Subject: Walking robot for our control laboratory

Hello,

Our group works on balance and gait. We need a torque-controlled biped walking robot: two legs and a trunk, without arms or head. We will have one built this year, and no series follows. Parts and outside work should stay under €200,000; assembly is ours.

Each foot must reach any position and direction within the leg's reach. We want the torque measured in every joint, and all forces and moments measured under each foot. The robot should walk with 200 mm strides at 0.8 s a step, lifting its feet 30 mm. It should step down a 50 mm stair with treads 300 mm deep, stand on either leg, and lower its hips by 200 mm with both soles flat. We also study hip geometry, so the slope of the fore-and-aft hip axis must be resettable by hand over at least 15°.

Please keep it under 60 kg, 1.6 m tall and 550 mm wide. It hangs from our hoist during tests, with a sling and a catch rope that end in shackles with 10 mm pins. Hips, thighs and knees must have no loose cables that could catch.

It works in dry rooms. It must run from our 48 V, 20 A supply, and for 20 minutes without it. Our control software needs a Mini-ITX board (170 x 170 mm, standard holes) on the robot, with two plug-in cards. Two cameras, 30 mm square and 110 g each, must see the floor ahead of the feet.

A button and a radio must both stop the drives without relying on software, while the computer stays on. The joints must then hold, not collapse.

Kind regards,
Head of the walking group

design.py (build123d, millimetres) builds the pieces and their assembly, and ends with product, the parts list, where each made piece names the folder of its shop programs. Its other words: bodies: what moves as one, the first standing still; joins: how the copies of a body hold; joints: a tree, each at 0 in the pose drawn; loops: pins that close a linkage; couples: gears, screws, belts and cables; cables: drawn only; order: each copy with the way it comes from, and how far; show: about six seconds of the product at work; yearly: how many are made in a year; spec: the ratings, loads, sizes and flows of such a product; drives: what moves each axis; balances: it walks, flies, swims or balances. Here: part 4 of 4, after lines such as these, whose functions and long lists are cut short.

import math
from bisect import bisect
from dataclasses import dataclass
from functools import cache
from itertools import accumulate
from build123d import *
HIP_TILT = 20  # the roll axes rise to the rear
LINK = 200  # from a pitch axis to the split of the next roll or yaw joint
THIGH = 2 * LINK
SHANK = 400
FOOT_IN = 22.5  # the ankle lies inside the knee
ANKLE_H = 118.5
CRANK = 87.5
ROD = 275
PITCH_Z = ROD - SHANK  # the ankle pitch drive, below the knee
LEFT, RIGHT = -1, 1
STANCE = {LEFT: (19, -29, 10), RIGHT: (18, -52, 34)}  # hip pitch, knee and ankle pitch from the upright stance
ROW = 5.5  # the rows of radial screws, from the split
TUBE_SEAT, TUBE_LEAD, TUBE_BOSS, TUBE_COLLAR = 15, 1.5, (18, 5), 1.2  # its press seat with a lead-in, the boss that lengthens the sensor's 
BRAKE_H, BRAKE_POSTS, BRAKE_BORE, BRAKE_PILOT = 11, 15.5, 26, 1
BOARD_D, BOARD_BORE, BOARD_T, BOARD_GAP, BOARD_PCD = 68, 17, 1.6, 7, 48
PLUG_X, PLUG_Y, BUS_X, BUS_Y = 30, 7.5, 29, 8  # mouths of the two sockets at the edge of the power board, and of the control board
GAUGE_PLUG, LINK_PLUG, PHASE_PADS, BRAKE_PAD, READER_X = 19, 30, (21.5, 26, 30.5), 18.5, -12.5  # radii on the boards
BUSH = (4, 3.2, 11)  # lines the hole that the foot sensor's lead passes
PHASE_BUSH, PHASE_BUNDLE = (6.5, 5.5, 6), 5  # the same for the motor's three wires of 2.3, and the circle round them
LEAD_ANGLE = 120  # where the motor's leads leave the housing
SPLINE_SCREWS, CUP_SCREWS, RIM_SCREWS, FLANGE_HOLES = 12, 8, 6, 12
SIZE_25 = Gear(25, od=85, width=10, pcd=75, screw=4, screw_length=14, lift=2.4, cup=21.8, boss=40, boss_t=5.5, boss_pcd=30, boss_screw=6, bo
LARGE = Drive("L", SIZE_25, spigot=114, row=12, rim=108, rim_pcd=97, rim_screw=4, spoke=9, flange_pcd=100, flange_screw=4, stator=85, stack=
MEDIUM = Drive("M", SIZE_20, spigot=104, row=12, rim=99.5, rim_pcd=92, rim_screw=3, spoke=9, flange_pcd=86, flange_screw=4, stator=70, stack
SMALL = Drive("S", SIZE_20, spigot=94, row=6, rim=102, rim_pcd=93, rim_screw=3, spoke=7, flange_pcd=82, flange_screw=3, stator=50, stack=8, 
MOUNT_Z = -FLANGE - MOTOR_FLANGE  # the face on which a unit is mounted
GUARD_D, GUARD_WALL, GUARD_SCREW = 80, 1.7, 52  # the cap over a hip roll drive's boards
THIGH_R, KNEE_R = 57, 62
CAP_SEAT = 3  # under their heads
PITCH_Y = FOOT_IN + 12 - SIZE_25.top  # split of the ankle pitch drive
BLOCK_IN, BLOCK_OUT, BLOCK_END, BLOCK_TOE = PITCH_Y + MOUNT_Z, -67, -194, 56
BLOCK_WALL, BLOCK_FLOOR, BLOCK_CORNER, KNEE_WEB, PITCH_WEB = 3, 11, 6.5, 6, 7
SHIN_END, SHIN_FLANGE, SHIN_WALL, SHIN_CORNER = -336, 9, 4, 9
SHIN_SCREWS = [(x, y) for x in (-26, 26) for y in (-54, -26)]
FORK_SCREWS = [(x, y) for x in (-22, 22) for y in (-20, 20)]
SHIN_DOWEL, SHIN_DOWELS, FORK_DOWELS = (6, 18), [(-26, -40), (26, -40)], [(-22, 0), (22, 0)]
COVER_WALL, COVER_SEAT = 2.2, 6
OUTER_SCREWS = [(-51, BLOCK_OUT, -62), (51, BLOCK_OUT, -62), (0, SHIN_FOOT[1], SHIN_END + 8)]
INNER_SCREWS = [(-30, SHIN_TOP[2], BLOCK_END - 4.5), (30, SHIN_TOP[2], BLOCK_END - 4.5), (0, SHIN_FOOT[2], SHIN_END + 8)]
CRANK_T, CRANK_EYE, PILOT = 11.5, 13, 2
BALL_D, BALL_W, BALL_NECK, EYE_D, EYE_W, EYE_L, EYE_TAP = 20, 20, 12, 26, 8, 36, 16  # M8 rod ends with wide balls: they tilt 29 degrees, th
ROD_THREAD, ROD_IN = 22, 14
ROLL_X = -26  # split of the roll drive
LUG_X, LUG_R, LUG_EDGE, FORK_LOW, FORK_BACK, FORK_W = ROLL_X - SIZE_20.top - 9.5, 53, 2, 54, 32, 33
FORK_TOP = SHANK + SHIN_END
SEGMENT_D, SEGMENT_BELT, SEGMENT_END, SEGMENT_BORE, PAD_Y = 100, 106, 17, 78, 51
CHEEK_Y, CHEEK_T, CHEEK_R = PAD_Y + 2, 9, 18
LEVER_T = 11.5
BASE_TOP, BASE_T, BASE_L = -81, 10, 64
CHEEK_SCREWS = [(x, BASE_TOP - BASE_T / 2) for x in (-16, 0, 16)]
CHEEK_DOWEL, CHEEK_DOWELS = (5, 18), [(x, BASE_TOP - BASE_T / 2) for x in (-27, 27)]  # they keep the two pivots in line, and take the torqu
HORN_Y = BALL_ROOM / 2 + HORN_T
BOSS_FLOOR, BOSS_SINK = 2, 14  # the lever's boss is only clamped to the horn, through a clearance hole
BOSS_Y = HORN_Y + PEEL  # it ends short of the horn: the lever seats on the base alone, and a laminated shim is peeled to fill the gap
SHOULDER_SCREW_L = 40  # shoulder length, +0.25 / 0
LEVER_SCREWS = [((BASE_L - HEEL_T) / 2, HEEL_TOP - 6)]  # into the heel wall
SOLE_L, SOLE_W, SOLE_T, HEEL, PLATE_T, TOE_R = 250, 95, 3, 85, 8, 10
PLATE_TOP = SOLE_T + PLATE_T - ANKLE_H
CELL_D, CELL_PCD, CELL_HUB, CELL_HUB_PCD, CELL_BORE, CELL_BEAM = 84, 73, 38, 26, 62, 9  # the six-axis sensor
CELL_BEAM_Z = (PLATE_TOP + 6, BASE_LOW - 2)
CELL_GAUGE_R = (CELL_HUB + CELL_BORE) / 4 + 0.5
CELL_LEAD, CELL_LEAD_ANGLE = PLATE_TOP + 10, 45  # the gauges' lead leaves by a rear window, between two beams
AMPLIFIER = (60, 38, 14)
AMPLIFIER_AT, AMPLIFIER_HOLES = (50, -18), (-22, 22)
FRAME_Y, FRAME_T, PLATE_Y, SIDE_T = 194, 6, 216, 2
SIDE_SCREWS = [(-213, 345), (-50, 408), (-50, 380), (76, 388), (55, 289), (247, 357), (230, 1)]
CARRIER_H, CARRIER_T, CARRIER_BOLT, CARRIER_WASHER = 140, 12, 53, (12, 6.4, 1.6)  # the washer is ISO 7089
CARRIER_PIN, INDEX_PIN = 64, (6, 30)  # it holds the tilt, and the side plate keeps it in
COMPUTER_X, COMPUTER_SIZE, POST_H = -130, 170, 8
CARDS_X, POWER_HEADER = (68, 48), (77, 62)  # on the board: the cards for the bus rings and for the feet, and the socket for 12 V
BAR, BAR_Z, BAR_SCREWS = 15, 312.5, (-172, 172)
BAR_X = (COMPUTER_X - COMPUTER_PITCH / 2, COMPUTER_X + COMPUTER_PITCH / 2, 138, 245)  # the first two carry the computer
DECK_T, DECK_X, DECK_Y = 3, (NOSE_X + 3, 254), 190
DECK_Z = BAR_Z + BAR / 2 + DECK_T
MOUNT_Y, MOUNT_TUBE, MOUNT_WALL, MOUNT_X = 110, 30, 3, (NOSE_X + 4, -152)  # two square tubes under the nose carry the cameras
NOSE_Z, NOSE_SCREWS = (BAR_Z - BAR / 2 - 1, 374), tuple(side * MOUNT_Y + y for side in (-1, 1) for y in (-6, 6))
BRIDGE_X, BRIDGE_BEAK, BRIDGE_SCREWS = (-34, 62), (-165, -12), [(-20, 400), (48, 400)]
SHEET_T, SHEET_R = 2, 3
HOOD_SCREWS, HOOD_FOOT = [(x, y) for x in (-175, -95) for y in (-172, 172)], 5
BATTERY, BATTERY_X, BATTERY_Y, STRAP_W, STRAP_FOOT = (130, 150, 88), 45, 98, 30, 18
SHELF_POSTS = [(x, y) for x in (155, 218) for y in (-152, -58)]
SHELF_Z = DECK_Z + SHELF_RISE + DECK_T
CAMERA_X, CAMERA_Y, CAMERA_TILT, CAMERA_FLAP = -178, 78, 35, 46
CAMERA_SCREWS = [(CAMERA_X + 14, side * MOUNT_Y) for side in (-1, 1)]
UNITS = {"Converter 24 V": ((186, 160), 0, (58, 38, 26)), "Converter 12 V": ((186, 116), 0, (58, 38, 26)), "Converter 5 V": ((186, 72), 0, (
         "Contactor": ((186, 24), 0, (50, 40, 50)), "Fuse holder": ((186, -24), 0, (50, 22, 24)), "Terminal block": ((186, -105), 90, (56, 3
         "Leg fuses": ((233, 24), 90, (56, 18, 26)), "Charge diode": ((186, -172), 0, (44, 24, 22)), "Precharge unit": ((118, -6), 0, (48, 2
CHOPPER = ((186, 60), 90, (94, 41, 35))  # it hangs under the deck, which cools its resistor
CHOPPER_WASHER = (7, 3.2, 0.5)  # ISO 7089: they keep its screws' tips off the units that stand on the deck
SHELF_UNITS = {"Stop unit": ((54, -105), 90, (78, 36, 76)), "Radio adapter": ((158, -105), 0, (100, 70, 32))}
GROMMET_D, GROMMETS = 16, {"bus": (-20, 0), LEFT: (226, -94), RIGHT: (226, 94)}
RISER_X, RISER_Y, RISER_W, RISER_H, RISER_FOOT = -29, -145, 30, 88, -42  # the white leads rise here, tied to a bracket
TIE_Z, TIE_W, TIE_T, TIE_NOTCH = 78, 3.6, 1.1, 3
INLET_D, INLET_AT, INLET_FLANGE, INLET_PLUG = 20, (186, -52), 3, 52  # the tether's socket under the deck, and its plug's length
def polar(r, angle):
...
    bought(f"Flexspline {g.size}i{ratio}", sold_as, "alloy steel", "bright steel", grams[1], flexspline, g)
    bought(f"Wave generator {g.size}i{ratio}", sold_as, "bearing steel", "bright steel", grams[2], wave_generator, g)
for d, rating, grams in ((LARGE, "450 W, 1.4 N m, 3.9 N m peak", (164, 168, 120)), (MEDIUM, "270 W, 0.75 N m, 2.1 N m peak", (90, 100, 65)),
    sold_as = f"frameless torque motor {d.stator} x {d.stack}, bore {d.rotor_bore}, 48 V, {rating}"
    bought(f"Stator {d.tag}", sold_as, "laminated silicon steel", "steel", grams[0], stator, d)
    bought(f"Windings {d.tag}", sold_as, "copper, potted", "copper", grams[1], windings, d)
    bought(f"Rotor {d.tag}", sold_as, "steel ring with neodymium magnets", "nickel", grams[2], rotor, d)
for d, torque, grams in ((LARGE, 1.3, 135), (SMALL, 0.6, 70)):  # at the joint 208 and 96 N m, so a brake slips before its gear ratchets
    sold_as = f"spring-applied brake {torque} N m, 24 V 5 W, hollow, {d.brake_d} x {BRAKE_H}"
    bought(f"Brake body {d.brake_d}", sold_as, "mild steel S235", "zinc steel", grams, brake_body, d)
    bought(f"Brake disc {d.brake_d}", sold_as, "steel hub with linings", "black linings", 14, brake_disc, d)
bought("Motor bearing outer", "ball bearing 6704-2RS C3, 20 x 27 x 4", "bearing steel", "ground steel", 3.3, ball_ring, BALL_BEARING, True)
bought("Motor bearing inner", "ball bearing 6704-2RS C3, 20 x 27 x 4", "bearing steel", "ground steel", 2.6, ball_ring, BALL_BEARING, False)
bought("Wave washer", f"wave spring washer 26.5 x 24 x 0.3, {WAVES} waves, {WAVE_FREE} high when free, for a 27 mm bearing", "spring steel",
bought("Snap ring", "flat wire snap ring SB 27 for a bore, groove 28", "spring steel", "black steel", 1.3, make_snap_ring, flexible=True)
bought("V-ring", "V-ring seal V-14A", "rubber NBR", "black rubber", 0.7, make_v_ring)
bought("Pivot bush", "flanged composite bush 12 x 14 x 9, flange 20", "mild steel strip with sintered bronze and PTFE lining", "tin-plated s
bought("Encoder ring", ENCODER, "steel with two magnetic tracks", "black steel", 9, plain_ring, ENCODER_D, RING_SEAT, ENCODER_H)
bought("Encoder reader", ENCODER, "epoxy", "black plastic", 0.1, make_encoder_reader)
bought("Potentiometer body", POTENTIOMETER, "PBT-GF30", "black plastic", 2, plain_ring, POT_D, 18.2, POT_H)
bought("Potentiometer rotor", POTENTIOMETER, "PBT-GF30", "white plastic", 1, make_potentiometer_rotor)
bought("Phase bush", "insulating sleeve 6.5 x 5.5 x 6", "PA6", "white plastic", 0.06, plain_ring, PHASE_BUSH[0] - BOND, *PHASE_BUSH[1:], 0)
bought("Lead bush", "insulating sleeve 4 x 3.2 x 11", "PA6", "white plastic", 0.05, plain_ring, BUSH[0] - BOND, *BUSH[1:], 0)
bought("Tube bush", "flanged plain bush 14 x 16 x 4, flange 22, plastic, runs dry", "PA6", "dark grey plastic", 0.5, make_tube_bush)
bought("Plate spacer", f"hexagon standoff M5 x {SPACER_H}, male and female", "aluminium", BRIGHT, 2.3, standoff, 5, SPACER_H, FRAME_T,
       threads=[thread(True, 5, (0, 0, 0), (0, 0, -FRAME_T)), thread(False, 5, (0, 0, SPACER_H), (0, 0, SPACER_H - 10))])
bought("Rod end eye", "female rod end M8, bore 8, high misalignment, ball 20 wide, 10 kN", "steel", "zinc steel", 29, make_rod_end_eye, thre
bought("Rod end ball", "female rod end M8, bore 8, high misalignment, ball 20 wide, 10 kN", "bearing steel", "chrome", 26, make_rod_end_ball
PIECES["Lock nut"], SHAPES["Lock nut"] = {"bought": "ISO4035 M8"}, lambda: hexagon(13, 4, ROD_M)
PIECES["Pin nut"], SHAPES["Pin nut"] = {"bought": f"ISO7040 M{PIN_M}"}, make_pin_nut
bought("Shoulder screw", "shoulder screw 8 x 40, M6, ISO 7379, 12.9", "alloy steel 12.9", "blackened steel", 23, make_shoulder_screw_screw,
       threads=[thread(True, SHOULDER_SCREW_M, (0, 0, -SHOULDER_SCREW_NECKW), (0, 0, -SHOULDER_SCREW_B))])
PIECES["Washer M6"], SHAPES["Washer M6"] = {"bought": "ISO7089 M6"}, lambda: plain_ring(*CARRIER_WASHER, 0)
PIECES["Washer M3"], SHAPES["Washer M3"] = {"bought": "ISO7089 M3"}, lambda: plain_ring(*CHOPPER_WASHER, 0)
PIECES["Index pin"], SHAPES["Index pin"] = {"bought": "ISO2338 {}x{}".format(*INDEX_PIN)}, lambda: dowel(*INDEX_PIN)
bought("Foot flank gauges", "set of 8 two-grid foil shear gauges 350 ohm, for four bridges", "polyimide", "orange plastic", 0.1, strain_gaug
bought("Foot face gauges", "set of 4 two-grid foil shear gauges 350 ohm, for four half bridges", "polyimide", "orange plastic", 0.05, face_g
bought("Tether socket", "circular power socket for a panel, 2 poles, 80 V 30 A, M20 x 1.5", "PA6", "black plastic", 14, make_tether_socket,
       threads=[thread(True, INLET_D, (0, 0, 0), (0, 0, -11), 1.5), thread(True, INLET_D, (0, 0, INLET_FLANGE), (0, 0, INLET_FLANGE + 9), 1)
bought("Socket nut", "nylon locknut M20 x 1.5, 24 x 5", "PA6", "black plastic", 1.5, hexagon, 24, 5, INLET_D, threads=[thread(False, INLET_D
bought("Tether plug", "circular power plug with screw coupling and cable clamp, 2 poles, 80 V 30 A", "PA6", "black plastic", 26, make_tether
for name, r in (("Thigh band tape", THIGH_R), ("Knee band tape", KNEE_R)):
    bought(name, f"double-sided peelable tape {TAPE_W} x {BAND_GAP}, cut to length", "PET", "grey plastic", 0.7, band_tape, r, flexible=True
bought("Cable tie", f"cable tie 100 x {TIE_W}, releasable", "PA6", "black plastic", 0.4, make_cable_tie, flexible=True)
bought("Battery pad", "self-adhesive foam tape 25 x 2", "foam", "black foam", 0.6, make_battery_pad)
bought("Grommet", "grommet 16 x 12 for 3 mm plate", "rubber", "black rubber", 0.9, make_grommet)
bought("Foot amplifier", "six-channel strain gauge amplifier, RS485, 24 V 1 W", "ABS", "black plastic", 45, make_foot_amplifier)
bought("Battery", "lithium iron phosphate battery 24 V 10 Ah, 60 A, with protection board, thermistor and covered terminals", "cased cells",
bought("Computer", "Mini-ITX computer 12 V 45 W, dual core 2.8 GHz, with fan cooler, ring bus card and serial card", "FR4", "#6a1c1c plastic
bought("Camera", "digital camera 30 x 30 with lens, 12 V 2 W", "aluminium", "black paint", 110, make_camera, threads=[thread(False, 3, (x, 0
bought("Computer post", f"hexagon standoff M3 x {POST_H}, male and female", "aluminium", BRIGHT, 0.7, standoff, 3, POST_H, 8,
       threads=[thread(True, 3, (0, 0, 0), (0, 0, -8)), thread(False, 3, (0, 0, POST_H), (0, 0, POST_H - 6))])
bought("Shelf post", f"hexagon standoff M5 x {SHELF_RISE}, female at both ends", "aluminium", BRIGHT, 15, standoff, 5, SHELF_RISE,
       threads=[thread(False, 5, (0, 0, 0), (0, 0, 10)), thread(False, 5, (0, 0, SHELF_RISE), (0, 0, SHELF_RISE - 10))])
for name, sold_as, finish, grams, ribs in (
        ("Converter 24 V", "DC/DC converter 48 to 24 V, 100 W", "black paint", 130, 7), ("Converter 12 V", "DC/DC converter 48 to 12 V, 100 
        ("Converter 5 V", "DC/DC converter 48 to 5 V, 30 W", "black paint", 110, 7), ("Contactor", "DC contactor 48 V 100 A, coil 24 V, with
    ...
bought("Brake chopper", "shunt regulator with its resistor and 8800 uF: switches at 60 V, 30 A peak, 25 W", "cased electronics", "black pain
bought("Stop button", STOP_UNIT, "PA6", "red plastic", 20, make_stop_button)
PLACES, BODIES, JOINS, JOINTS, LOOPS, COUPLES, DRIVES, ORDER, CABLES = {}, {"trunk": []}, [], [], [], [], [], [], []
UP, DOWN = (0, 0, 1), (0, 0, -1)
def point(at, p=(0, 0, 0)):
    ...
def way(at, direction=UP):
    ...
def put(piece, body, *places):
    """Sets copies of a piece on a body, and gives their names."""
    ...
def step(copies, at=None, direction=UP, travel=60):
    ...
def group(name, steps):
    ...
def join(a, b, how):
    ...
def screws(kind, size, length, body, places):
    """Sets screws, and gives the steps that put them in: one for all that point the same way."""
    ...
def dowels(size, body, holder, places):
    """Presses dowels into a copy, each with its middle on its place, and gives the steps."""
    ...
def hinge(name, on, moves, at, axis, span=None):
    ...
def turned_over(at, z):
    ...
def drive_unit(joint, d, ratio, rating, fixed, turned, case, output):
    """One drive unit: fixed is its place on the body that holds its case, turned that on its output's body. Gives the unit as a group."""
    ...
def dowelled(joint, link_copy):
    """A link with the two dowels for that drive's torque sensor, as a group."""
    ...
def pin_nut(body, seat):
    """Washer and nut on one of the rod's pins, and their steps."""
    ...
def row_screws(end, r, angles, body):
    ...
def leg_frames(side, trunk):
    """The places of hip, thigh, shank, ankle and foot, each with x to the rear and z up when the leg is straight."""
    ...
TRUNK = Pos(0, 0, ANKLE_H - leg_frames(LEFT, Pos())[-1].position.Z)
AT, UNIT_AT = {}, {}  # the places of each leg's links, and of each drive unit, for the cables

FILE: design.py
def build_leg(side):
    """Sets one leg with its six drives, and gives it as a group."""
    s, (hip_pitch, knee, ankle_pitch) = "left" if side == LEFT else "right", STANCE[side]
    hip, thigh, shank, ankle, foot = leg_frames(side, TRUNK)
    on_hip, on_upper, on_lower, on_shank, on_crank, on_rod, on_ankle, on_foot = (f"{s} {n}" for n in ("hip link", "upper thigh", "lower thigh", "shank", "crank", "rod", "ankle", "foot"))
    out, inward = Vector(0, side, 0), Vector(0, -side, 0)
    hip_link = hip * frame((0, 0, 0), ROLL_AXIS, Vector(ROLL_AXIS).cross(inward))
    upper = thigh * frame((0, 0, 0), DOWN, Vector(DOWN).cross(out))
    lower = thigh * frame((0, 0, -THIGH), UP, Vector(UP).cross(inward))
    block = shank * Rot(0, 0, 180 * (side == RIGHT))
    crank = shank * Pos(0, -side * (FOOT_IN + BALL_W / 2), PITCH_Z) * Rot(0, ankle_pitch, 0) * frame((0, 0, 0), (1, 0, 0), inward)
    top_pin, low_pin = crank * Pos(CRANK, 0, -BALL_W / 2), foot * frame((CRANK, 0, 0), (1, 0, 0), inward)
    rod = Location(low_pin.position, shank.orientation)

    # the ranges are the controller's; "ankle pitch" turns the crank, which the foot follows on its "foot pivot", one to one at zero roll
    # with the toe down the crank stands in the knee link's way, so the controller also keeps the knee's fold under KNEE_FOLD
    # standing on one leg asks up to 75 N m of the hip roll, over its rated torque: the controller allows that for seconds, and longer only on the brake
    hinge(f"{s} hip roll", "trunk", on_hip, hip, ROLL_AXIS, (-170, 170))
    hinge(f"{s} hip pitch", on_hip, on_upper, hip, (0, 1, 0), (-60 - hip_pitch, 120 - hip_pitch))
    hinge(f"{s} hip yaw", on_upper, on_lower, thigh * Pos(0, 0, -LINK), UP, (-170, 170))
    hinge(f"{s} knee", on_lower, on_shank, shank, (0, 1, 0), (-115 - knee, 115 - knee))
    hinge(f"{s} ankle roll", on_shank, on_ankle, ankle, (1, 0, 0), (-20, 20))
    hinge(f"{s} ankle pitch", on_shank, on_crank, shank * Pos(0, -side * PITCH_Y, PITCH_Z), (0, 1, 0), (-45 - ankle_pitch, 45 - ankle_pitch))
    hinge(f"{s} foot pivot", on_ankle, on_foot, ankle, (0, 1, 0), (-45 - ankle_pitch, 45 - ankle_pitch))
    JOINTS.append({"name": f"{s} rod", "type": "ball", "on": on_crank, "moves": on_rod, "at": point(top_pin), "axis": way(shank, (0, 1, 0)),
                   "range": {"tilt": [-25, 25], "lean": [-25, 25], "turn": [ankle_pitch - 45, ankle_pitch + 45]}})
    LOOPS.append({"between": [on_rod, on_foot], "type": "ball", "at": point(low_pin), "axis": way(shank, (0, 1, 0))})

    roll_at, pitch_at, yaw_at, knee_at = hip_link * NECK_END * Rot(0, 0, 90 * side), turned_over(hip_link * BARREL_END, 0), turned_over(upper * NECK_END, 0), turned_over(lower * BARREL_END, 0)
    crank_at, ankle_at = block * PITCH_DRIVE, ankle * ROLL_DRIVE
    AT[side] = dict(hip_link=hip_link, upper=upper, lower=lower, ankle=ankle, foot=foot, roll=roll_at)
    roll_unit = drive_unit(f"{s} hip roll", MEDIUM, 160, (52, 100, 120), roll_at, roll_at, "trunk", on_hip)
    pitch_unit = drive_unit(f"{s} hip pitch", MEDIUM, 160, (52, 100, 120), pitch_at, upper * BARREL_END, on_hip, on_upper)
    yaw_unit = drive_unit(f"{s} hip yaw", MEDIUM, 100, (48, 70, 180), yaw_at, lower * NECK_END, on_upper, on_lower)
    knee_unit = drive_unit(f"{s} knee", LARGE, 160, (87, 180, 110), knee_at, block * KNEE_OUTPUT, on_lower, on_shank)
    crank_unit = drive_unit(f"{s} ankle pitch", LARGE, 160, (87, 180, 110), crank_at, crank * Pos(0, 0, PILOT - SIZE_25.top), on_shank, on_crank)
    ankle_unit = drive_unit(f"{s} ankle roll", SMALL, 160, (26, 50, 120), ankle_at, ankle_at, on_ankle, on_shank)

    # hip and thigh: link and drive in turn
    steps, links = step(roll_unit), []
    for piece, r, at, body, first, unit, unit_at in (("Thigh link", THIGH_R, hip_link, on_hip, 1, pitch_unit, pitch_at), ("Thigh link", THIGH_R, upper, on_upper, 0, yaw_unit, yaw_at),
                                                     ("Knee link", KNEE_R, lower, on_lower, 1, knee_unit, knee_at)):
        (near, near_r, _, near_angles), (far, far_r, _, far_angles) = link_ends(r)[first], link_ends(r)[1 - first]
        links.append(put(piece, body, at))
        steps += step(links[-1], at * near, UP, 90) + row_screws(at * near, near_r, near_angles, body) + step(unit, unit_at, UP, 100) + row_screws(at * far, far_r, far_angles, body)

    # shank
    knee_block, arm, shin = put("Knee block", on_shank, block), put("Crank", on_crank, crank), put("Shin", on_shank, block)
    pins = (dowels(SHIN_DOWEL, on_shank, shin, [block * Pos(x, y, BLOCK_END) for x, y in SHIN_DOWELS])
            + dowels(SHIN_DOWEL, on_shank, shin, [turned_over(ankle * Pos(x, y), FORK_TOP) for x, y in FORK_DOWELS]))
    steps += step(dowelled(f"{s} knee", knee_block), knee_at) + screws("Cap", 4, 20, on_shank, [block * KNEE_OUTPUT * at for at in circle_of(LARGE.rim_pcd, RIM_SCREWS, SIZE_25.top + KNEE_WEB, 30)])
    steps += step(crank_unit, crank_at, UP, 130) + screws("Cap", 4, 20, on_shank, [crank_at * at for at in mount_holes(LARGE, MOUNT_Z - PITCH_WEB)[0]])
    steps += step(dowelled(f"{s} ankle pitch", arm), crank)
    steps += screws("Cap", 4, 20, on_crank, [crank * at for at in circle_of(LARGE.rim_pcd, RIM_SCREWS, CRANK_T - 4.2, 30)])
    steps += step(group(f"{s} shin", step(shin) + pins), block, DOWN) + screws("Cap", 6, 20, on_shank, [turned_over(block * Pos(x, y), BLOCK_END - SHIN_FLANGE) for x, y in SHIN_SCREWS])
    steps += step(dowelled(f"{s} ankle roll", put("Ankle fork", on_shank, ankle)), ankle, DOWN)
    steps += screws("Cap", 6, 16, on_shank, [turned_over(ankle * Pos(x, y), FORK_LOW + 6.2) for x, y in FORK_SCREWS])

    # ankle
    segment, pivots = put("Ankle segment", on_ankle, ankle_at), [ankle_at * at for at in pivot_places(PAD_Y)]
    bushes = [put("Pivot bush", on_ankle, at) for at in pivots]
    ankle_set = group(f"{s} ankle", step(segment) + step(bushes[0], pivots[0]) + step(bushes[1], pivots[1]) + step(ankle_unit, ankle_at, UP, 90)
                      + screws("Flat", 3, 8, on_ankle, [ankle_at * at for at in radial(SEGMENT_D / 2 - 0.2, -ROW, SMALL.row_angles)]) + step(put("Ankle cap", on_ankle, ankle_at), ankle_at, DOWN)
                      + screws("Cap", 3, 8, on_ankle, [ankle_at * at for at in circle_of(CAP_PCD, 4, SEGMENT_BACK - 3, 45, down=True)]))
    steps += step(ankle_set, ankle_at, DOWN, 120) + screws("Cap", 4, 20, on_shank, [ankle_at * at for at in circle_of(SMALL.rim_pcd, RIM_SCREWS, ROLL_X - LUG_X - 4.2, 30)])

    # rod
    rod_steps = step(put("Rod", on_rod, rod * Pos(0, 0, EYE_L - ROD_IN)))
    for end, pin, body in ((rod * Pos(0, 0, ROD), top_pin, on_crank), (rod * Rot(0, 180, 0), low_pin, on_foot)):
        rod_steps += step(put("Lock nut", on_rod, end * Pos(0, 0, -EYE_L - 4)), end, UP, 25) + step(put("Rod end eye", on_rod, end) + put("Rod end ball", body, pin), end, UP, 20)
    steps += step(group(f"{s} rod", rod_steps), shank, (1, 0, 0)) + step(put("Crank pin", on_crank, crank * Pos(CRANK, 0)), crank) + pin_nut(on_crank, turned_over(crank * Pos(CRANK, 0), JAW_Z))

    # foot
    for at, bush in zip(pivots, bushes):
        is_outer = way(at)[1] * side > 0
        seat = foot * frame((0, side * CHEEK_Y, 0), (-side, 0, 0), out) if is_outer else foot * frame((0, -side * CHEEK_Y, 0), (1, 0, 0), (0, -1, 0))
        cheek, pin = put("Foot cheek" if is_outer else f"Foot lever {s}", on_foot, seat), put("Pivot pin", on_foot, at)
        built = step(cheek) + step(pin, at, DOWN, 20)
        if not is_outer:
            box = foot * Pos(AMPLIFIER_AT[0], -side * (CHEEK_Y + LEVER_T), AMPLIFIER_AT[1]) * facing(0, 0, 0, -side)
            built += step(put("Foot amplifier", on_foot, box), box) + screws("Cap", 3, 16, on_foot, [box * Pos(x, 0, AMPLIFIER[2] - 4) for x in AMPLIFIER_HOLES])
        steps += step(group(f"{s} {'cheek' if is_outer else 'lever'}", built), at, UP, 60 if is_outer else 110)
        join(pin, cheek, "press")
        join(bush, segment, "press")
    plate, sole = put("Foot plate", on_foot, foot), put("Sole", on_foot, foot * Pos(0, 0, -ANKLE_H))
    cell, gauges = put("Foot sensor", on_foot, foot), put("Foot flank gauges", on_foot, foot)
    under, over = (put("Foot face gauges", on_foot, at) for at in (turned_over(foot, CELL_BEAM_Z[0]), foot * Pos(0, 0, CELL_BEAM_Z[1])))
    outlet = foot * radial(CELL_D / 2 - BUSH[2], CELL_LEAD, [-side * CELL_LEAD_ANGLE])[0]
    bush, base = put("Lead bush", on_foot, outlet), put(f"Foot base {s}", on_foot, foot)
    for a, b in ((sole, plate), (gauges, cell), (under, cell), (over, cell), (bush, cell)):
        join(a, b, "glue")
    foot_set = group(f"{s} foot", step(cell) + step(gauges, foot, UP, 10) + step(under, foot, DOWN, 15) + step(over, foot, UP, 10) + step(bush, outlet, UP, 15) + step(plate, foot, DOWN)
                     + screws("Flat", 5, 16, on_foot, [foot * at for at in circle_of(CELL_PCD, 6, PLATE_TOP - PLATE_T + 0.2, down=True)])
                     + step(sole, foot, DOWN, 10) + step(base, foot)
                     + screws("Cap", 5, 12, on_foot, [foot * at for at in circle_of(CELL_HUB_PCD, 4, BASE_TOP - 5.2, 45)]))
    steps += step(foot_set, foot, DOWN, 130) + dowels(CHEEK_DOWEL, on_foot, base, [foot * facing(x, k * CHEEK_Y, z, k) for k in (-1, 1) for x, z in CHEEK_DOWELS])
    steps += screws("Cap", 5, 16, on_foot, [foot * facing(x, side * (CHEEK_Y + CHEEK_T), z, side) for x, z in CHEEK_SCREWS])
    steps += screws("Cap", 5, 20, on_foot, [foot * facing(x, -side * (CHEEK_Y + LEVER_T), z, -side) for x, z in CHEEK_SCREWS + LEVER_SCREWS])
    steps += step(put("Boss shim", on_foot, low_pin * Pos(0, 0, HORN_Y)), foot, (1, 0, 0), 30)
    steps += step(put("Shoulder screw", on_foot, low_pin * Pos(0, 0, BOSS_Y + BOSS_FLOOR - SHOULDER_SCREW_L)), low_pin, UP, 100) + pin_nut(on_foot, turned_over(low_pin, -HORN_Y))

    # covers, caps and bands
    for piece, at, seats, face in (("Outer cover", OUTER_COVER_AT, OUTER_SCREWS, -1), ("Inner cover", INNER_COVER_AT, INNER_SCREWS, 1)):
        steps += step(put(piece, on_shank, block * at), block * at, UP, 50) + screws("Cap", 3, 12, on_shank, [block * facing(*seat, face) * Pos(0, 0, COVER_SEAT) for seat in seats])
    for piece, r, at, body in (("Hip cap", THIGH_R, hip_link, on_hip), ("Hip cap", THIGH_R, upper, on_upper), ("Knee cap", KNEE_R, lower, on_lower)):
        steps += step(put(piece, body, at), at * CAP_PLANE.location, UP, 30) + screws("Cap", 3, 8, body, [at * seat * Pos(0, 0, CAP_SEAT) for seat in cap_screws(r)])
    for piece, at, body, link_copy in (("Thigh band", hip_link * NECK_END, on_hip, links[0]), ("Thigh band", hip_link * BARREL_END, on_hip, links[0]),
                                       ("Thigh band", upper * NECK_END, on_upper, links[1]), ("Knee band", lower * BARREL_END, on_lower, links[2])):
        tape, strip_copy = put(f"{piece} tape", body, at), put(piece, body, at)
        join(tape, link_copy, "glue")
        join(strip_copy, tape, "glue")
        steps += [{"put": tape, "in_place": "wound"}, {"put": strip_copy, "in_place": "opened"}]
    return group(f"{s} leg", steps)


def build_trunk(legs):
    """Frame, legs, equipment and covers, in the order of assembly."""
    def fit(piece, places, direction=UP, travel=60):
        return step(put(piece, "trunk", *[TRUNK * at for at in places]), TRUNK, direction, travel)

    def fix(kind, size, length, places):
        return screws(kind, size, length, "trunk", [TRUNK * at for at in places])

    def upright(side, y, thickness):
        return across(side * y + (side > 0) * thickness).location

    def from_side(points, y):
        return [facing(x, side * y, z, side) for side in (LEFT, RIGHT) for x, z in points]

    def on(points, z):
        return [Pos(x, y, z) for x, y in points]

    outside, deck_low = FRAME_Y + FRAME_T, DECK_Z - DECK_T
    seat = Vector(ROLL_AXIS) * (LINK - MOUNT_Z)
    carrier = frame(seat, (-ROLL_AXIS[2], 0, ROLL_AXIS[0]), -Vector(ROLL_AXIS))
    steps = step(put("Hip carrier", "trunk", TRUNK * carrier))
    for side in (LEFT, RIGHT):
        steps += fit("Side frame", [upright(side, FRAME_Y, FRAME_T)], (0, side, 0))
    # the hip tilt is set on the hoist: the bolts are slackened, and these pins go into other holes; it is fixed here at 20 degrees, and no joint
    for side, at in zip((LEFT, RIGHT), from_side(carrier_bolts(HIP_TILT, [CARRIER_PIN]), FRAME_Y - 10)):
        steps += fit("Index pin", [at], (0, side, 0), 30)
    for side in (LEFT, RIGHT):
        steps += fit("Washer M6", [facing(x, side * outside, z, side) for x, z in carrier_bolts(HIP_TILT)], (0, side, 0), 10)
    steps += fix("Cap", 6, 20, from_side(carrier_bolts(HIP_TILT), outside + CARRIER_WASHER[2]))
    steps += fit("Cross bar", [Pos(x, 0, BAR_Z) for x in BAR_X], UP, 130) + fix("Cap", 6, 16, from_side([(x, BAR_Z) for x in BAR_X], outside))
    deck_set = step(put("Deck", "trunk", TRUNK * Pos(0, 0, deck_low))) + fit("Grommet", on(GROMMETS.values(), DECK_Z), UP, 10)
    deck_set += fit("Tether socket", [turned_over(Pos(*INLET_AT), deck_low)], DOWN, 25) + fit("Socket nut", on([INLET_AT], DECK_Z), UP, 20)
    deck_set += fit("Brake chopper", [turned_over(Pos(*CHOPPER[0]) * Rot(0, 0, CHOPPER[1]), deck_low)], DOWN)
    lugs = [turned_over(at, deck_low - 3) for at in on(lug_holes(*CHOPPER), 0)]
    deck_set += fit("Washer M3", lugs, DOWN, 10) + fix("Button", 3, 6, [at * Pos(0, 0, CHOPPER_WASHER[2]) for at in lugs])
    deck_set += fit("Shelf post", on(SHELF_POSTS, DECK_Z)) + fix("Button", 5, 10, [turned_over(at, deck_low) for at in on(SHELF_POSTS, 0)])
    riser = TRUNK * Pos(0, RISER_Y, DECK_Z)
    deck_set += step(put("Lead bracket", "trunk", riser), TRUNK) + fix("Button", 3, 5, on(RISER_SCREWS, DECK_Z + SHEET_T))
    steps += step(group("deck", deck_set), TRUNK, UP, 130) + fix("Button", 4, 10, on([(x, y) for x in BAR_X for y in BAR_SCREWS], DECK_Z))
    steps += fit("Nose cover", [Pos()], (-1, 0, 0)) + fit("Camera mount", on([(0, -MOUNT_Y), (0, MOUNT_Y)], MOUNT_TOP), DOWN)
    steps += fix("Cap", 4, 12, [turned_over(Pos(BAR_X[0], y), MOUNT_TOP - MOUNT_WALL) for y in NOSE_SCREWS])
    cameras = [CAMERA_SEAT * Pos(0, side * CAMERA_Y) for side in (-1, 1)]
    steps += fit("Camera bracket", [Pos()], DOWN) + fix("Button", 3, 5, [turned_over(Pos(x, y), CAMERA_TOP - SHEET_T / 2) for x, y in CAMERA_SCREWS])
    steps += fit("Camera", cameras, CAMERA_WAY, 60) + fix("Button", 3, 6, [turned_over(at * Pos(x, 0), -SHEET_T) for at in cameras for x in (-10, 10)])
    for side, leg in legs.items():
        steps += step(leg, TRUNK * carrier, UP, 160) + screws("Cap", 4, 25, "trunk", [AT[side]["roll"] * at for at in mount_holes(MEDIUM, MOUNT_Z - CARRIER_T)[0]])
        steps += step(put("Hip roll cap", "trunk", AT[side]["roll"]), AT[side]["roll"], DOWN, 60)
        steps += screws("Cap", 3, 8, "trunk", [turned_over(AT[side]["roll"] * Pos(0, y), MOUNT_Z - CARRIER_T - 3) for y in (-GUARD_SCREW, GUARD_SCREW)])
    steps += fit("Computer post", on(COMPUTER_SCREWS, DECK_Z)) + fit("Computer", [Pos(COMPUTER_X, 0, DECK_Z + POST_H)], UP, 110) + fix("Button", 3, 6, on(COMPUTER_SCREWS, DECK_Z + POST_H + BOARD_T))
    batteries = on([(BATTERY_X, side * BATTERY_Y) for side in (-1, 1)], DECK_Z)
    steps += fit("Battery", batteries, UP, 110)
    for k, at in enumerate(batteries, 1):
        strap, pad = (put(piece, "trunk", TRUNK * at) for piece in ("Battery strap", "Battery pad"))
        join(pad, strap, "glue")
        steps += step(group(f"strap {k}", step(strap) + step(pad, TRUNK, DOWN, 90)), TRUNK, UP, 110)
    steps += fix("Button", 3, 5, on(STRAP_SCREWS, DECK_Z + SHEET_T))
    for units, z in ((UNITS, DECK_Z), (SHELF_UNITS, SHELF_Z)):
        if units is SHELF_UNITS:
            steps += fit("Shelf", [Pos(0, 0, SHELF_Z - DECK_T)]) + fix("Button", 5, 10, on(SHELF_POSTS, SHELF_Z))
        for name, (at, turn, size) in units.items():
            steps += fit(name, [Pos(*at, z) * Rot(0, 0, turn)], UP, 110)
            if name == "Stop unit":
                steps[-1]["put"] += put("Stop button", "trunk", TRUNK * facing(at[0], at[1] + size[0] / 2, z + 50, 1))
            steps += fix("Button", 3, 6, on(lug_holes(at, turn, size), z + 3))
    steps.append({"put": put("Cable tie", "trunk", riser), "in_place": "tied"})
    steps += fit("Hood", [Pos()], UP, 190) + fix("Button", 3, 8, on(HOOD_SCREWS, DECK_Z + HOOD_FOOT))
    steps += fit("Bridge", [Pos()], UP, 140) + fix("Button", 5, 8, from_side(BRIDGE_SCREWS, outside + SHEET_T))
    for side in (LEFT, RIGHT):
        steps += fit("Plate spacer", [facing(x, side * outside, z, side) for x, z in SIDE_SCREWS], (0, side, 0)) + fit("Side plate", [upright(side, PLATE_Y, SIDE_T)], (0, side, 0))
        steps += fix("Button", 5, 10, [facing(x, side * (PLATE_Y + SIDE_T), z, side) for x, z in SIDE_SCREWS])
    ORDER.extend(steps + fit("Tether plug", [turned_over(Pos(*INLET_AT), deck_low - INLET_FLANGE)], DOWN, 20))


build_trunk({side: build_leg(side) for side in (LEFT, RIGHT)})


# ================================================================ cables
RED, BLACK, GREY, WHITE = "red plastic", "black rubber", "grey plastic", "white plastic"


def run(body, at, *points):
    return [(body, (at * Pos(*p)).position) for p in points]


def cable(d, finish, corners, radius=None):
    """A cable from end to end, rounded at each corner."""
    def through(body, at, heading):
        return [body, [round(v, 2) for v in at], [round(v, 4) for v in heading]]

    legs = [b - a for (_, a), (_, b) in zip(corners, corners[1:])]
    turns = [0, *(math.tan(math.radians(u.get_angle(v)) / 2) for u, v in zip(legs, legs[1:])), 0]
    points = [through(*corners[0], legs[0].normalized())]
    for k, (body, at) in enumerate(corners[1:-1], 1):
        r = min(radius or 3 * d, *(0.99 * legs[i].length / (turns[i] + turns[i + 1] + 1e-9) for i in (k - 1, k)))
        if turns[k] > 0.01:
            points += [through(body, at + leg.normalized() * (sign * r * turns[k]), leg.normalized()) for leg, sign in ((legs[k - 1], -1), (legs[k], 1))]
    CABLES.append({"d": d, "finish": finish, "through": points + [through(*corners[-1], legs[-1].normalized())]})


def wire_drive(d, fixed, turned, case, output):
    """The leads of motor and brake, the ribbon between the two boards, and the torque sensor's lead."""
    g, pad = d.gear, min(d.lead_r, PHASE_PADS[-1])
    cable(PHASE_BUNDLE, RED, run(case, fixed * Rot(0, 0, LEAD_ANGLE), (d.lead_r, 0, d.wall_z + 1), (d.lead_r, 0, d.back - 3), (pad, 0, d.board_z)))
    cable(1.6, BLACK, run(case, fixed * Rot(0, 0, -LEAD_ANGLE), (BRAKE_PAD, 0, d.back - BRAKE_H), (BRAKE_PAD, 0, d.board_z)))
    edge, tiers = BOARD_D / 2 + 1, [z - BOARD_T - 1.5 for z in (d.board_z, d.board2_z)]
    cable(1, GREY, run(case, fixed * Rot(0, 0, -LEAD_ANGLE), (LINK_PLUG, 0, tiers[0]), (edge, 0, tiers[0]), (edge, 0, tiers[1]), (LINK_PLUG, 0, tiers[1])))
    flank, low, over, behind, rise = d.spoke / 2 + 0.9, g.hub_top + 1.1, g.hub_top + 8.4, d.end - 3.8, TUBE_BOSS[0] / 2 + 2.5
    cable(1.2, WHITE, run(output, turned, (g.gauge_r, flank, g.gauge_z), (g.gauge_r, flank, low), (rise, flank, low), (rise, flank, over)) + run(output, fixed, (-4, 0, over))
          + run(case, fixed, (-4, 0, behind), (*polar(GAUGE_PLUG, LEAD_ANGLE), behind), (*polar(GAUGE_PLUG, LEAD_ANGLE), d.board2_z - BOARD_T - 4.2)))


def wire_leg(side, is_power):
    """The power or the bus cable: from board to board, through each drive's cable tube. The knee and ankle have a power cable of their own, which passes through the hip's drives."""
    s, link, inward = "left" if side == LEFT else "right", AT[side], -side
    thick, finish, hand = (4.5, RED, 1) if is_power else (3, GREY, -1)
    bend, lane, (plug_x, plug_y) = 3 * thick + 0.3, hand * 3.1, (PLUG_X, PLUG_Y) if is_power else (BUS_X, BUS_Y)

    def plug_z(d):
        return d.board_z - BOARD_T - 2.6 if is_power else d.board2_z - BOARD_T - 2.1

    def into(joint, *before):
        d, fixed, _, case, _ = UNIT_AT[f"{s} {joint}"]
        return run(case, fixed * Pos(plug_x, hand * plug_y, plug_z(d)), *before, (0, 0, 0))

    def out_of(joint, beyond):
        d, fixed, _, case, output = UNIT_AT[f"{s} {joint}"]
        y, z = -hand * plug_y, plug_z(d)
        return (run(case, fixed, (plug_x, y, z), (plug_x + bend, y, z), (plug_x + bend, y, z - 2 * bend), (0, -lane, z - 2 * bend))
                + run(output, fixed, (0, -lane, d.gear.top + beyond)))

    def past(joint, beyond):
        d, fixed, _, case, output = UNIT_AT[f"{s} {joint}"]
        z = plug_z(d) - 2 * bend
        return run(case, fixed, (plug_x + bend, 0, z), (3.4, 0.6, z)) + run(output, fixed, (3.4, 0.6, d.gear.top + beyond))

    def on_link(body, at, *points):
        return run(f"{s} {body}", link[at], *points)

    def from_fuse(k):
        x, y, fuse = GROMMETS[side][0] - 2.4 * k, GROMMETS[side][1] + side * 1.8, 24 + side * (15 + 6 * k)
        return deck((233, fuse, 26), (233, fuse, 78 - 6 * k), (233, y - side * 24, 78 - 6 * k), (x, y, 48), (x, y, -90))

    x, y = GROMMETS[side]
    bus_x, bus_y = GROMMETS["bus"]
    if is_power:
        feed = from_fuse(1)
        to_knee = (from_fuse(-1) + past("hip roll", 25) + on_link("hip link", "hip_link", (100, 42, 0)) + past("hip pitch", 35)
                   + on_link("upper thigh", "upper", (70, 58, 0)) + past("hip yaw", 25))
    else:
        feed = (from_socket(CARDS_X[0], 66 + side * 6, -34) + deck((-34, -40, 66 + side * 6), (bus_x, bus_y + side * 3, 66 + side * 6), (bus_x, bus_y + side * 3, -45),
                                                                    (x + 6, y + side * 24, -45), (x + 6, y + side * 24, -110)))
        to_knee = out_of("hip yaw", 25)
    cable(thick, finish, feed + into("hip roll", (35, 0, 0)))
    cable(thick, finish, out_of("hip roll", 25) + on_link("hip link", "hip_link", (100, 42, hand * plug_y)) + into("hip pitch", (35, 0, 0)))
    # a loop under the hip cap lets the yaw drive be plugged in before it goes into the neck
    service_loop = on_link("upper thigh", "upper", (-35, 56, hand * 3), (-35, 60, hand * 37), (12, 66, hand * 37), (70, 58, hand * plug_y))
    cable(thick, finish, out_of("hip pitch", 26) + service_loop + into("hip yaw", (bend, 0, -35), (bend, 0, 0)))
    cable(thick, finish, to_knee + on_link("lower thigh", "lower", (100, 42, hand * plug_y)) + into("knee", (35, 0, 0)))
    cable(thick, finish, out_of("knee", 30) + into("ankle pitch", (30, 0, 0)))
    down_shin = on_link("shank", "ankle", (lane, inward * 29, 185), (5, inward * 8 + lane, 155), (52, hand * plug_y, 96), (41, hand * plug_y, 62))
    cable(thick, finish, out_of("ankle pitch", 17) + down_shin + into("ankle roll", (14, 0, 0)))
    if not is_power:
        x, y = AMPLIFIER_AT[0], inward * (CHEEK_Y + LEVER_T + AMPLIFIER[2] / 2)
        front, low = x - AMPLIFIER[0] / 2, AMPLIFIER_AT[1] - AMPLIFIER[1] / 2
        # the amplifier's lead crosses to the foot on the pitch axis, clear of the lever's brow, which closes on the shin with the toe down
        to_pivot = on_link("ankle", "ankle", (ROLL_X - plug_z(SMALL), plug_y, 45), (35, inward * 34, 36), (39, inward * 45, 0), (18, inward * 32, 0), (0, inward * 32, 0))
        cable(thick, BLACK, out_of("ankle roll", 0)[:1] + to_pivot + on_link("foot", "foot", (0, y + inward * 4, 0), (5, y, AMPLIFIER_AT[1]), (front, y, AMPLIFIER_AT[1])))
        cable(thick, BLACK, on_link("foot", "foot", (CELL_GAUGE_R, inward * (CELL_BEAM / 2 + 0.3), CELL_LEAD), (*polar(CELL_GAUGE_R - 2, inward * CELL_LEAD_ANGLE), CELL_LEAD), (x, inward * x, CELL_LEAD),
                                    (x, y, BASE_TOP), (x, y, low)))


def deck(*points):
    """Points on the trunk, with heights from the deck."""
    return run("trunk", TRUNK * Pos(0, 0, DECK_Z), *points)


def from_socket(x, z, to_x, lane=-126):
    """Straight out of one of the computer's sockets for a plug's length, and along the deck."""
    x += COMPUTER_X
    return deck((x, -COMPUTER_SIZE / 2, z), (x, -COMPUTER_SIZE / 2 - 30, z), (x, lane, z), (to_x, lane, z))


POLE_Z, HANG_Y = BATTERY[2] + 3.5, -PLATE_Y - 10
for unit in UNIT_AT.values():
    wire_drive(*unit)
for side in (LEFT, RIGHT):
    wire_leg(side, True)
    wire_leg(side, False)
cable(6, BLACK, deck((95, 41, POLE_Z), (95, -41, POLE_Z)))  # the two batteries in series
cable(6, RED, deck((102, 148, POLE_Z), (135, 148, POLE_Z), (135, -24, 62), (172, -24, 62), (172, -24, 24)))  # plus to the main switch and its fuse
cable(6, RED, deck((198, -24, 24), (198, -24, 58), (198, -88, 58), (198, -88, 28)))  # fuse to terminal block
cable(6, BLACK, deck((102, -148, POLE_Z), (180, -126, POLE_Z), (180, -126, 28)))  # minus to terminal block
for finish, k in ((RED, -1), (BLACK, 1)):  # each pole has a core of 10 mm2, as at the batteries
    cable(6, finish, deck((175, -90 - 3 * k, 28), (175, -90 - 3 * k, 82 + 3 * k), (175, 24 + 3 * k, 82 + 3 * k), (175, 24 + 3 * k, 50)))  # to the contactor
    cable(6, finish, deck((190, 24 + 3 * k, 50), (190, 24 + 3 * k, 76), (233, 24 + 3 * k, 76), (233, 24 + 3 * k, 26)))  # and on to the legs' fuses
cable(4, RED, deck((202, 36, 50), (202, 36, 68), (226, 91, 68), (226, 91, -22), (206.5, 91, -22)))  # and to the brake chopper
cable(6, BLACK, deck((*INLET_AT, 15), (*INLET_AT, 46), (190, -172, 46), (190, -172, 22)))  # tether socket to the charge diode
cable(5, RED, deck((172, -172, 22), (172, -172, 52), (166, -24, 52), (166, -24, 24)))  # and from there to the batteries' side of the main switch
cable(4, BLACK, deck((202, -160, 14), (202, -133, 14)))  # its minus to the terminal block
cable(4, RED, deck((203, -118, 17), (245, -118, 17), (245, 62, 17), (215, 62, 17)))  # 48 V to the first converter, and on to the others
for y in (82, 126):
    cable(4, RED, deck((215, y, 17), (245, y, 17), (245, y + 24.5, 17), (215, y + 24.5, 17)))
cable(4, BLACK, deck((157, 124, 15), (140, 124, 15), (140, 14, 60), (-28, 14, 60), *[(COMPUTER_X + POWER_HEADER[0], POWER_HEADER[1], z) for z in (60, 21.6)]))  # 12 V to the computer
cable(3, BLACK, deck((157, 150, 15), (126, 150, 15), (126, 150, 45), (126, -14, 45), (-38, -14, 45)) + from_socket(CARDS_X[0], 45, -38)[::-1])  # 24 V to the ring bus card
cable(3, BLACK, deck((157, 168, 15), (120, 168, 15), (120, 168, 105), (94, -80, 135), (72, -80, 135)))  # 24 V to the stop unit
cable(3, RED, deck((72, -72, 160), (112, -72, 160), (112, -4, 110), (112, -4, 26)))  # the stop unit's first channel to the precharge unit
cable(3, RED, deck((134, 2, 26), (134, 2, 38), (148, 12, 38), (161, 12, 38)))  # which feeds the contactor's coil
for x, z in ((175, 20), (190, 12)):
    cable(3, RED, deck((142, -6, z), (x, -6, z), (x, -6, 62), (x, 14, 62), (x, 14, 50)))  # its resistor and relay lie across the contactor's contacts
cable(3, RED, deck((72, -72, 172), (120, -72, 172), (148, 30, 110), (148, 30, 40), (161, 30, 40)))  # the stop unit's second channel to the auxiliary contact
cable(3, RED, deck((161, 38, 30), (132, 38, 30), (132, 6, 52), (112, -18, 52), (-38, -18, 52)) + from_socket(CARDS_X[0], 52, -38)[::-1])  # and on to the enable cores, in the bus cables' plugs
cable(3, BLACK, deck((157, 62, 15), (146, 62, 15), (146, 12, 13), (74, 12, 13)))  # 5 V to the inertial unit
cable(3, BLACK, deck((157, 82, 15), (146, 82, 15), (146, 82, 127), (170, -40, 127), (170, -70, 127)))  # 5 V to the radio adapter
cable(3, GREY, deck((16, 12, 13), (-38, 12, 13)) + from_socket(25, 16, -38)[::-1])  # inertial unit to the computer


def over_bridge(k, x):
    """The k-th lead from the computer, up the bracket, behind the roof and over its edge."""
    y = RISER_Y + 6 * k - 9
    return from_socket(15 * k - 70, 28, RISER_X, y) + deck((RISER_X, y, TIE_Z + 10), (RISER_X, y, 112), (6, y + 114, 150), (6, y + 114, 200), (x + 25, -150, 204), (x, HANG_Y, 165))

def camera_port(side, face):
    return run("trunk", TRUNK * CAMERA_SEAT * Pos(-10, -side * CAMERA_Y, 15), (0, -face * 45, 0), (0, -face * 15, 0))


# the white leads that hang over the left side: to both cameras, their trigger, the radio adapter and the stop unit
cable(5, WHITE, over_bridge(0, -54) + deck((-116, HANG_Y, 81), (-162, HANG_Y, 18), (-210, HANG_Y, -200), (-195, -183, -150)) + camera_port(LEFT, LEFT), 25)
cable(5, WHITE, over_bridge(1, -48) + deck((-116, HANG_Y - 5, 81), (-140, HANG_Y, -20), (-168, HANG_Y, -210), (-235, -7, -160)) + camera_port(RIGHT, LEFT), 25)
cable(3, WHITE, from_socket(5, 22, -48, -130) + deck((-48, -160, 112), (-40, -208, 112), (-38, -208, 38), (-30, HANG_Y, 10), (-54, HANG_Y, -98), (-160, HANG_Y, -205), (-245, -43, -125))
      + camera_port(LEFT, RIGHT), 40)
for k, x, low, end in ((2, -25, 0, [(104, -208, 129), (130, -180, 129), (130, -140, 129)]), (3, -2, -7, [(94, -208, 150), (94, -125, 150), (72, -125, 150)])):
    slot = end[0][0]
    cable(4.5, WHITE, over_bridge(k, x) + deck((x + 6, HANG_Y, 66), (x + 54, HANG_Y, 5), (112, HANG_Y, low - 38), (205, HANG_Y - 5, low + 42), (175, HANG_Y + 2, low + 44),
                                               (slot + 30, HANG_Y + 3, 14), (slot, -208, 34), *end), 60)
# the black tether to the charger in the room
FLOOR = -TRUNK.position.Z - DECK_Z + 4.5
cable(9, BLACK, deck((*INLET_AT, -DECK_T - INLET_FLANGE - 20), (*INLET_AT, -DECK_T - INLET_FLANGE - INLET_PLUG - 2), (*INLET_AT, -100), (150, 0, -230), (160, 0, -400),
                     (238, -40, -650), (340, -120, -900), (445, -190, -1110), (540, -228, FLOOR), (700, -270, FLOOR)), 300)


def stride(side, x, lift, roll=0, yaw=0):
    """The joint values that put a level foot x behind its hip and that high over the floor."""
    s, drop = "left" if side == LEFT else "right", TRUNK.position.Z - ANKLE_H - lift
    lean, fold = math.degrees(math.atan2(-x, drop)), math.degrees(math.acos(math.hypot(x, drop) / (THIGH + SHANK)))
    pitches = zip(("hip pitch", "knee", "ankle pitch"), (lean + fold, -2 * fold, fold - lean), STANCE[side])
    return {**{f"{s} {n}": round(q - drawn, 1) for n, q, drawn in pitches}, f"{s} hip roll": side * roll, f"{s} ankle roll": -side * roll, f"{s} hip yaw": side * yaw}


SHOW = [{"move": {**stride(LEFT, *left), **stride(RIGHT, *right)}, "seconds": seconds} for left, right, seconds in (
    ((10, 0), (0, 90), 0.5), ((100, 0), (-100, 0), 0.5), ((0, 70), (0, 0), 0.5), ((-100, 0), (100, 0), 0.5), ((0, 0), (0, 70), 0.5), ((100, 0), (-100, 0), 0.5),
    ((0, 70, 8), (0, 0), 0.6), ((0, 10, 20), (0, 0), 0.5), ((0, 0), (0, 70, 4, 25), 0.7), ((0, 0), (-260, 260), 0.8), ((-61, 0), (100, 58), 0.7))]


def copies(piece):
    shape = SHAPES[piece]()
    return [at * shape for at in PLACES[piece]]


if __name__ == "__main__":
    assembly = Compound(children=[
        *copies("Thigh link"),  # Thigh link
        *copies("Knee link"),  # Knee link
        *copies("Hip cap"),  # Hip cap
        *copies("Knee cap"),  # Knee cap
        *copies("Thigh band"),  # Thigh band
        *copies("Knee band"),  # Knee band
        *copies("Knee block"),  # Knee block
        *copies("Shin"),  # Shin
        *copies("Outer cover"),  # Outer cover
        *copies("Inner cover"),  # Inner cover
        *copies("Crank"),  # Crank
        *copies("Crank pin"),  # Crank pin
        *copies("Rod"),  # Rod
        *copies("Ankle fork"),  # Ankle fork
        *copies("Ankle segment"),  # Ankle segment
        *copies("Ankle cap"),  # Ankle cap
        *copies("Pivot pin"),  # Pivot pin
        *copies("Foot cheek"),  # Foot cheek
        *copies("Foot lever left"),  # Foot lever left
        *copies("Foot lever right"),  # Foot lever right
        *copies("Foot base left"),  # Foot base left
        *copies("Foot base right"),  # Foot base right
        *copies("Foot sensor"),  # Foot sensor
        *copies("Foot plate"),  # Foot plate
        *copies("Sole"),  # Sole
        *copies("Side plate"),  # Side plate
        *copies("Side frame"),  # Side frame
        *copies("Hip carrier"),  # Hip carrier
        *copies("Hip roll cap"),  # Hip roll cap
        *copies("Cross bar"),  # Cross bar
        *copies("Deck"),  # Deck
        *copies("Shelf"),  # Shelf
        *copies("Nose cover"),  # Nose cover
        *copies("Bridge"),  # Bridge
        *copies("Hood"),  # Hood
        *copies("Battery strap"),  # Battery strap
        *copies("Camera mount"),  # Camera mount
        *copies("Camera bracket"),  # Camera bracket
        *copies("Lead bracket"),  # Lead bracket
        *copies("Power board"),  # Power board
        *copies("Control board"),  # Control board
        *copies("Tube carrier"),  # Tube carrier
        *copies("Gear housing L"),  # Gear housing L
        *copies("Output ring L"),  # Output ring L
        *copies("Torque sensor L"),  # Torque sensor L
        *copies("Motor housing L"),  # Motor housing L
        *copies("Motor shaft L"),  # Motor shaft L
        *copies("Cable tube L"),  # Cable tube L
        *copies("Strain gauges L"),  # Strain gauges L
        *copies("Gear housing M"),  # Gear housing M
        *copies("Output ring M"),  # Output ring M
        *copies("Torque sensor M"),  # Torque sensor M
        *copies("Motor housing M"),  # Motor housing M
        *copies("Motor shaft M"),  # Motor shaft M
        *copies("Cable tube M"),  # Cable tube M
        *copies("Strain gauges M"),  # Strain gauges M
        *copies("Gear housing S"),  # Gear housing S
        *copies("Output ring S"),  # Output ring S
        *copies("Torque sensor S"),  # Torque sensor S
        *copies("Motor housing S"),  # Motor housing S
        *copies("Motor shaft S"),  # Motor shaft S
        *copies("Cable tube S"),  # Cable tube S
        *copies("Strain gauges S"),  # Strain gauges S
        *copies("Bearing shield 25"),  # Bearing shield 25
        *copies("Sensor foil 25"),  # Sensor foil 25
        *copies("Friction shim 25"),  # Friction shim 25
        *copies("Bearing shield 20"),  # Bearing shield 20
        *copies("Sensor foil 20"),  # Sensor foil 20
        *copies("Friction shim 20"),  # Friction shim 20
        *copies("Ring nut"),  # Ring nut
        *copies("Roller bearing outer"),  # Roller bearing outer
        *copies("Roller bearing inner"),  # Roller bearing inner
        *copies("Peel shim"),  # Peel shim
        *copies("Boss shim"),  # Boss shim
        *copies("Circular spline 25i160"),  # Circular spline 25i160
        *copies("Flexspline 25i160"),  # Flexspline 25i160
        *copies("Wave generator 25i160"),  # Wave generator 25i160
        *copies("Circular spline 20i160"),  # Circular spline 20i160
        *copies("Flexspline 20i160"),  # Flexspline 20i160
        *copies("Wave generator 20i160"),  # Wave generator 20i160
        *copies("Circular spline 20i100"),  # Circular spline 20i100
        *copies("Flexspline 20i100"),  # Flexspline 20i100
        *copies("Wave generator 20i100"),  # Wave generator 20i100
        *copies("Stator L"),  # Stator L
        *copies("Windings L"),  # Windings L
        *copies("Rotor L"),  # Rotor L
        *copies("Stator M"),  # Stator M
        *copies("Windings M"),  # Windings M
        *copies("Rotor M"),  # Rotor M
        *copies("Stator S"),  # Stator S
        *copies("Windings S"),  # Windings S
        *copies("Rotor S"),  # Rotor S
        *copies("Brake body 56"),  # Brake body 56
        *copies("Brake disc 56"),  # Brake disc 56
        *copies("Brake body 42"),  # Brake body 42
        *copies("Brake disc 42"),  # Brake disc 42
        *copies("Motor bearing outer"),  # Motor bearing outer
        *copies("Motor bearing inner"),  # Motor bearing inner
        *copies("Wave washer"),  # Wave washer
        *copies("Snap ring"),  # Snap ring
        *copies("V-ring"),  # V-ring
        *copies("Pivot bush"),  # Pivot bush
        *copies("Encoder ring"),  # Encoder ring
        *copies("Encoder reader"),  # Encoder reader
        *copies("Potentiometer body"),  # Potentiometer body
        *copies("Potentiometer rotor"),  # Potentiometer rotor
        *copies("Phase bush"),  # Phase bush
        *copies("Lead bush"),  # Lead bush
        *copies("Tube bush"),  # Tube bush
        *copies("Plate spacer"),  # Plate spacer
        *copies("Rod end eye"),  # Rod end eye
        *copies("Rod end ball"),  # Rod end ball
        *copies("Lock nut"),  # Lock nut
        *copies("Pin nut"),  # Pin nut
        *copies("Shoulder screw"),  # Shoulder screw
        *copies("Washer M6"),  # Washer M6
        *copies("Washer M3"),  # Washer M3
        *copies("Index pin"),  # Index pin
        *copies("Foot flank gauges"),  # Foot flank gauges
        *copies("Foot face gauges"),  # Foot face gauges
        *copies("Tether socket"),  # Tether socket
        *copies("Socket nut"),  # Socket nut
        *copies("Tether plug"),  # Tether plug
        *copies("Thigh band tape"),  # Thigh band tape
        *copies("Knee band tape"),  # Knee band tape
        *copies("Cable tie"),  # Cable tie
        *copies("Battery pad"),  # Battery pad
        *copies("Grommet"),  # Grommet
        *copies("Foot amplifier"),  # Foot amplifier
        *copies("Battery"),  # Battery
        *copies("Computer"),  # Computer
        *copies("Camera"),  # Camera
        *copies("Computer post"),  # Computer post
        *copies("Shelf post"),  # Shelf post
        *copies("Converter 24 V"),  # Converter 24 V
        *copies("Converter 12 V"),  # Converter 12 V
        *copies("Converter 5 V"),  # Converter 5 V
        *copies("Contactor"),  # Contactor
        *copies("Precharge unit"),  # Precharge unit
        *copies("Fuse holder"),  # Fuse holder
        *copies("Leg fuses"),  # Leg fuses
        *copies("Charge diode"),  # Charge diode
        *copies("Terminal block"),  # Terminal block
        *copies("Inertial unit"),  # Inertial unit
        *copies("Stop unit"),  # Stop unit
        *copies("Radio adapter"),  # Radio adapter
        *copies("Brake chopper"),  # Brake chopper
        *copies("Stop button"),  # Stop button
        *copies("Cap screw M3x10"),  # Cap screw M3x10
        *copies("Cap screw M3x12"),  # Cap screw M3x12
        *copies("Cap screw M4x10"),  # Cap screw M4x10
        *copies("Cap screw M3x30"),  # Cap screw M3x30
        *copies("Dowel 4x12"),  # Dowel 4x12
        *copies("Cap screw M4x12"),  # Cap screw M4x12
        *copies("Cap screw M4x14"),  # Cap screw M4x14
        *copies("Flat screw M3x10"),  # Flat screw M3x10
        *copies("Dowel 6x18"),  # Dowel 6x18
        *copies("Cap screw M4x20"),  # Cap screw M4x20
        *copies("Cap screw M6x20"),  # Cap screw M6x20
        *copies("Cap screw M6x16"),  # Cap screw M6x16
        *copies("Flat screw M3x8"),  # Flat screw M3x8
        *copies("Cap screw M3x8"),  # Cap screw M3x8
        *copies("Cap screw M3x16"),  # Cap screw M3x16
        *copies("Flat screw M5x16"),  # Flat screw M5x16
        *copies("Cap screw M5x12"),  # Cap screw M5x12
        *copies("Dowel 5x18"),  # Dowel 5x18
        *copies("Cap screw M5x16"),  # Cap screw M5x16
        *copies("Cap screw M5x20"),  # Cap screw M5x20
        *copies("Button screw M3x6"),  # Button screw M3x6
        *copies("Button screw M5x10"),  # Button screw M5x10
        *copies("Button screw M3x5"),  # Button screw M3x5
        *copies("Button screw M4x10"),  # Button screw M4x10
        *copies("Cap screw M4x25"),  # Cap screw M4x25
        *copies("Button screw M3x8"),  # Button screw M3x8
        *copies("Button screw M5x8"),  # Button screw M5x8
    ])

product = {
    "name": "Torque-controlled walking robot",
    "yearly": 1,
    "pieces": PIECES,
    "bodies": BODIES,
    "joins": JOINS,
    "joints": JOINTS,
    "loops": LOOPS,
    "couples": COUPLES,
    "drives": DRIVES,
    "balances": True,
    # Rails: 48 V, 60 A from two 24 V batteries in series, through the main switch and its 60 A fuse to the terminal block.
    #   48 V tether, 20 A: plug, socket, charge diode with its fuse, and the batteries' side of the main switch; with that switch off it only charges.
    #   48 V drives: terminal block, contactor, and four branches of three drives, each with a slow 20 A fuse and a cable of 2 x 1.5 mm2 in PTFE, from power board to power board, J1 in and J2 out.
    #     A hip draws 12 A at rated torque and full speed, and 21 A at peak; a knee with its ankle 13 and 26 A. The XT30 plugs bear 15 A, and 30 A for seconds.
    #     The precharge unit first fills the rail's 9.3 mF through 10 ohm across the open contactor: 5.8 A at most, 12 J, and 0.3 s until 2 V are left.
    #     Only then does it close the contactor; if the rail hasn't risen in 1 s, it gives up.
    #     The brake chopper lies behind the contactor and holds the rail at 60 V when the batteries take nothing back. Behind a blown fuse each board's suppressor
    #     clamps its 100 V parts, until the controller, which reads the rail, has shorted the motor's phases and dropped the brake.
    #   48 V converters: terminal block (10 A fuse), one cable from each to the next.
    #   24 V, 4 A (Converter 24 V): stop unit, precharge unit, contactor coil, enable line, and through the ring bus card and the bus cables every control board and foot amplifier.
    #     Each control board takes it through an isolating converter, and its bus through an optocoupler, so no motor current returns in a bus cable.
    #   12 V, 8 A (Converter 12 V): computer with its fan, and the cameras.
    #   5 V, 6 A (Converter 5 V): inertial unit and radio adapter.
    # In each of the twelve drives: motor (12 A at the joint's peak torque) - three-core lead - the power board's bridge; brake (24 V, at half duty) - two-core lead - its two switches on the power board;
    #   motor encoder - soldered under the power board, and kept alive by the control board through a stop;
    #   link potentiometer - soldered on the control board, a wiper on each of two inputs; its zero is taught with the leg straight, and stored;
    #   torque gauges - fine lead through the cable tube - the control board's two amplifiers; power board - ribbon - control board - bus cable, J1 in and J2 out - computer.
    # Foot gauges - lead - foot amplifier - lead through the inner pivot pin - the ankle roll board's J2, and on the bus cable's RS485 pair to the serial card; that plug also turns the ring back.
    # Each cable is one round line for all its cores, without its plugs and the ties inside the links
    # Inertial unit, cameras, radio adapter and stop unit each have a lead to the computer.
    # The stop button or its radio opens two channels, and no program has a part in either; the computer stays on and is told.
    #   The first drops the precharge relay and the contactor: the drives lose the batteries.
    #   The second takes 24 V off the enable line: stop unit - the contactor's auxiliary contact - a core of each bus cable - an optocoupler on each control board - ribbon - power board.
    #     There it opens a switch in series with the brake's coil and shuts the gate drivers' 12 V down: the brakes close and the bridges are off, whatever charge is left on the rail.
    #     A broken core or a pulled plug does the same, and so does the first channel alone, through the auxiliary contact.
    "cables": CABLES,
    "order": ORDER,
    "show": SHOW,
    "spec": {"grams": 49200, "size": [None, 476, None], "volts": 48},
}
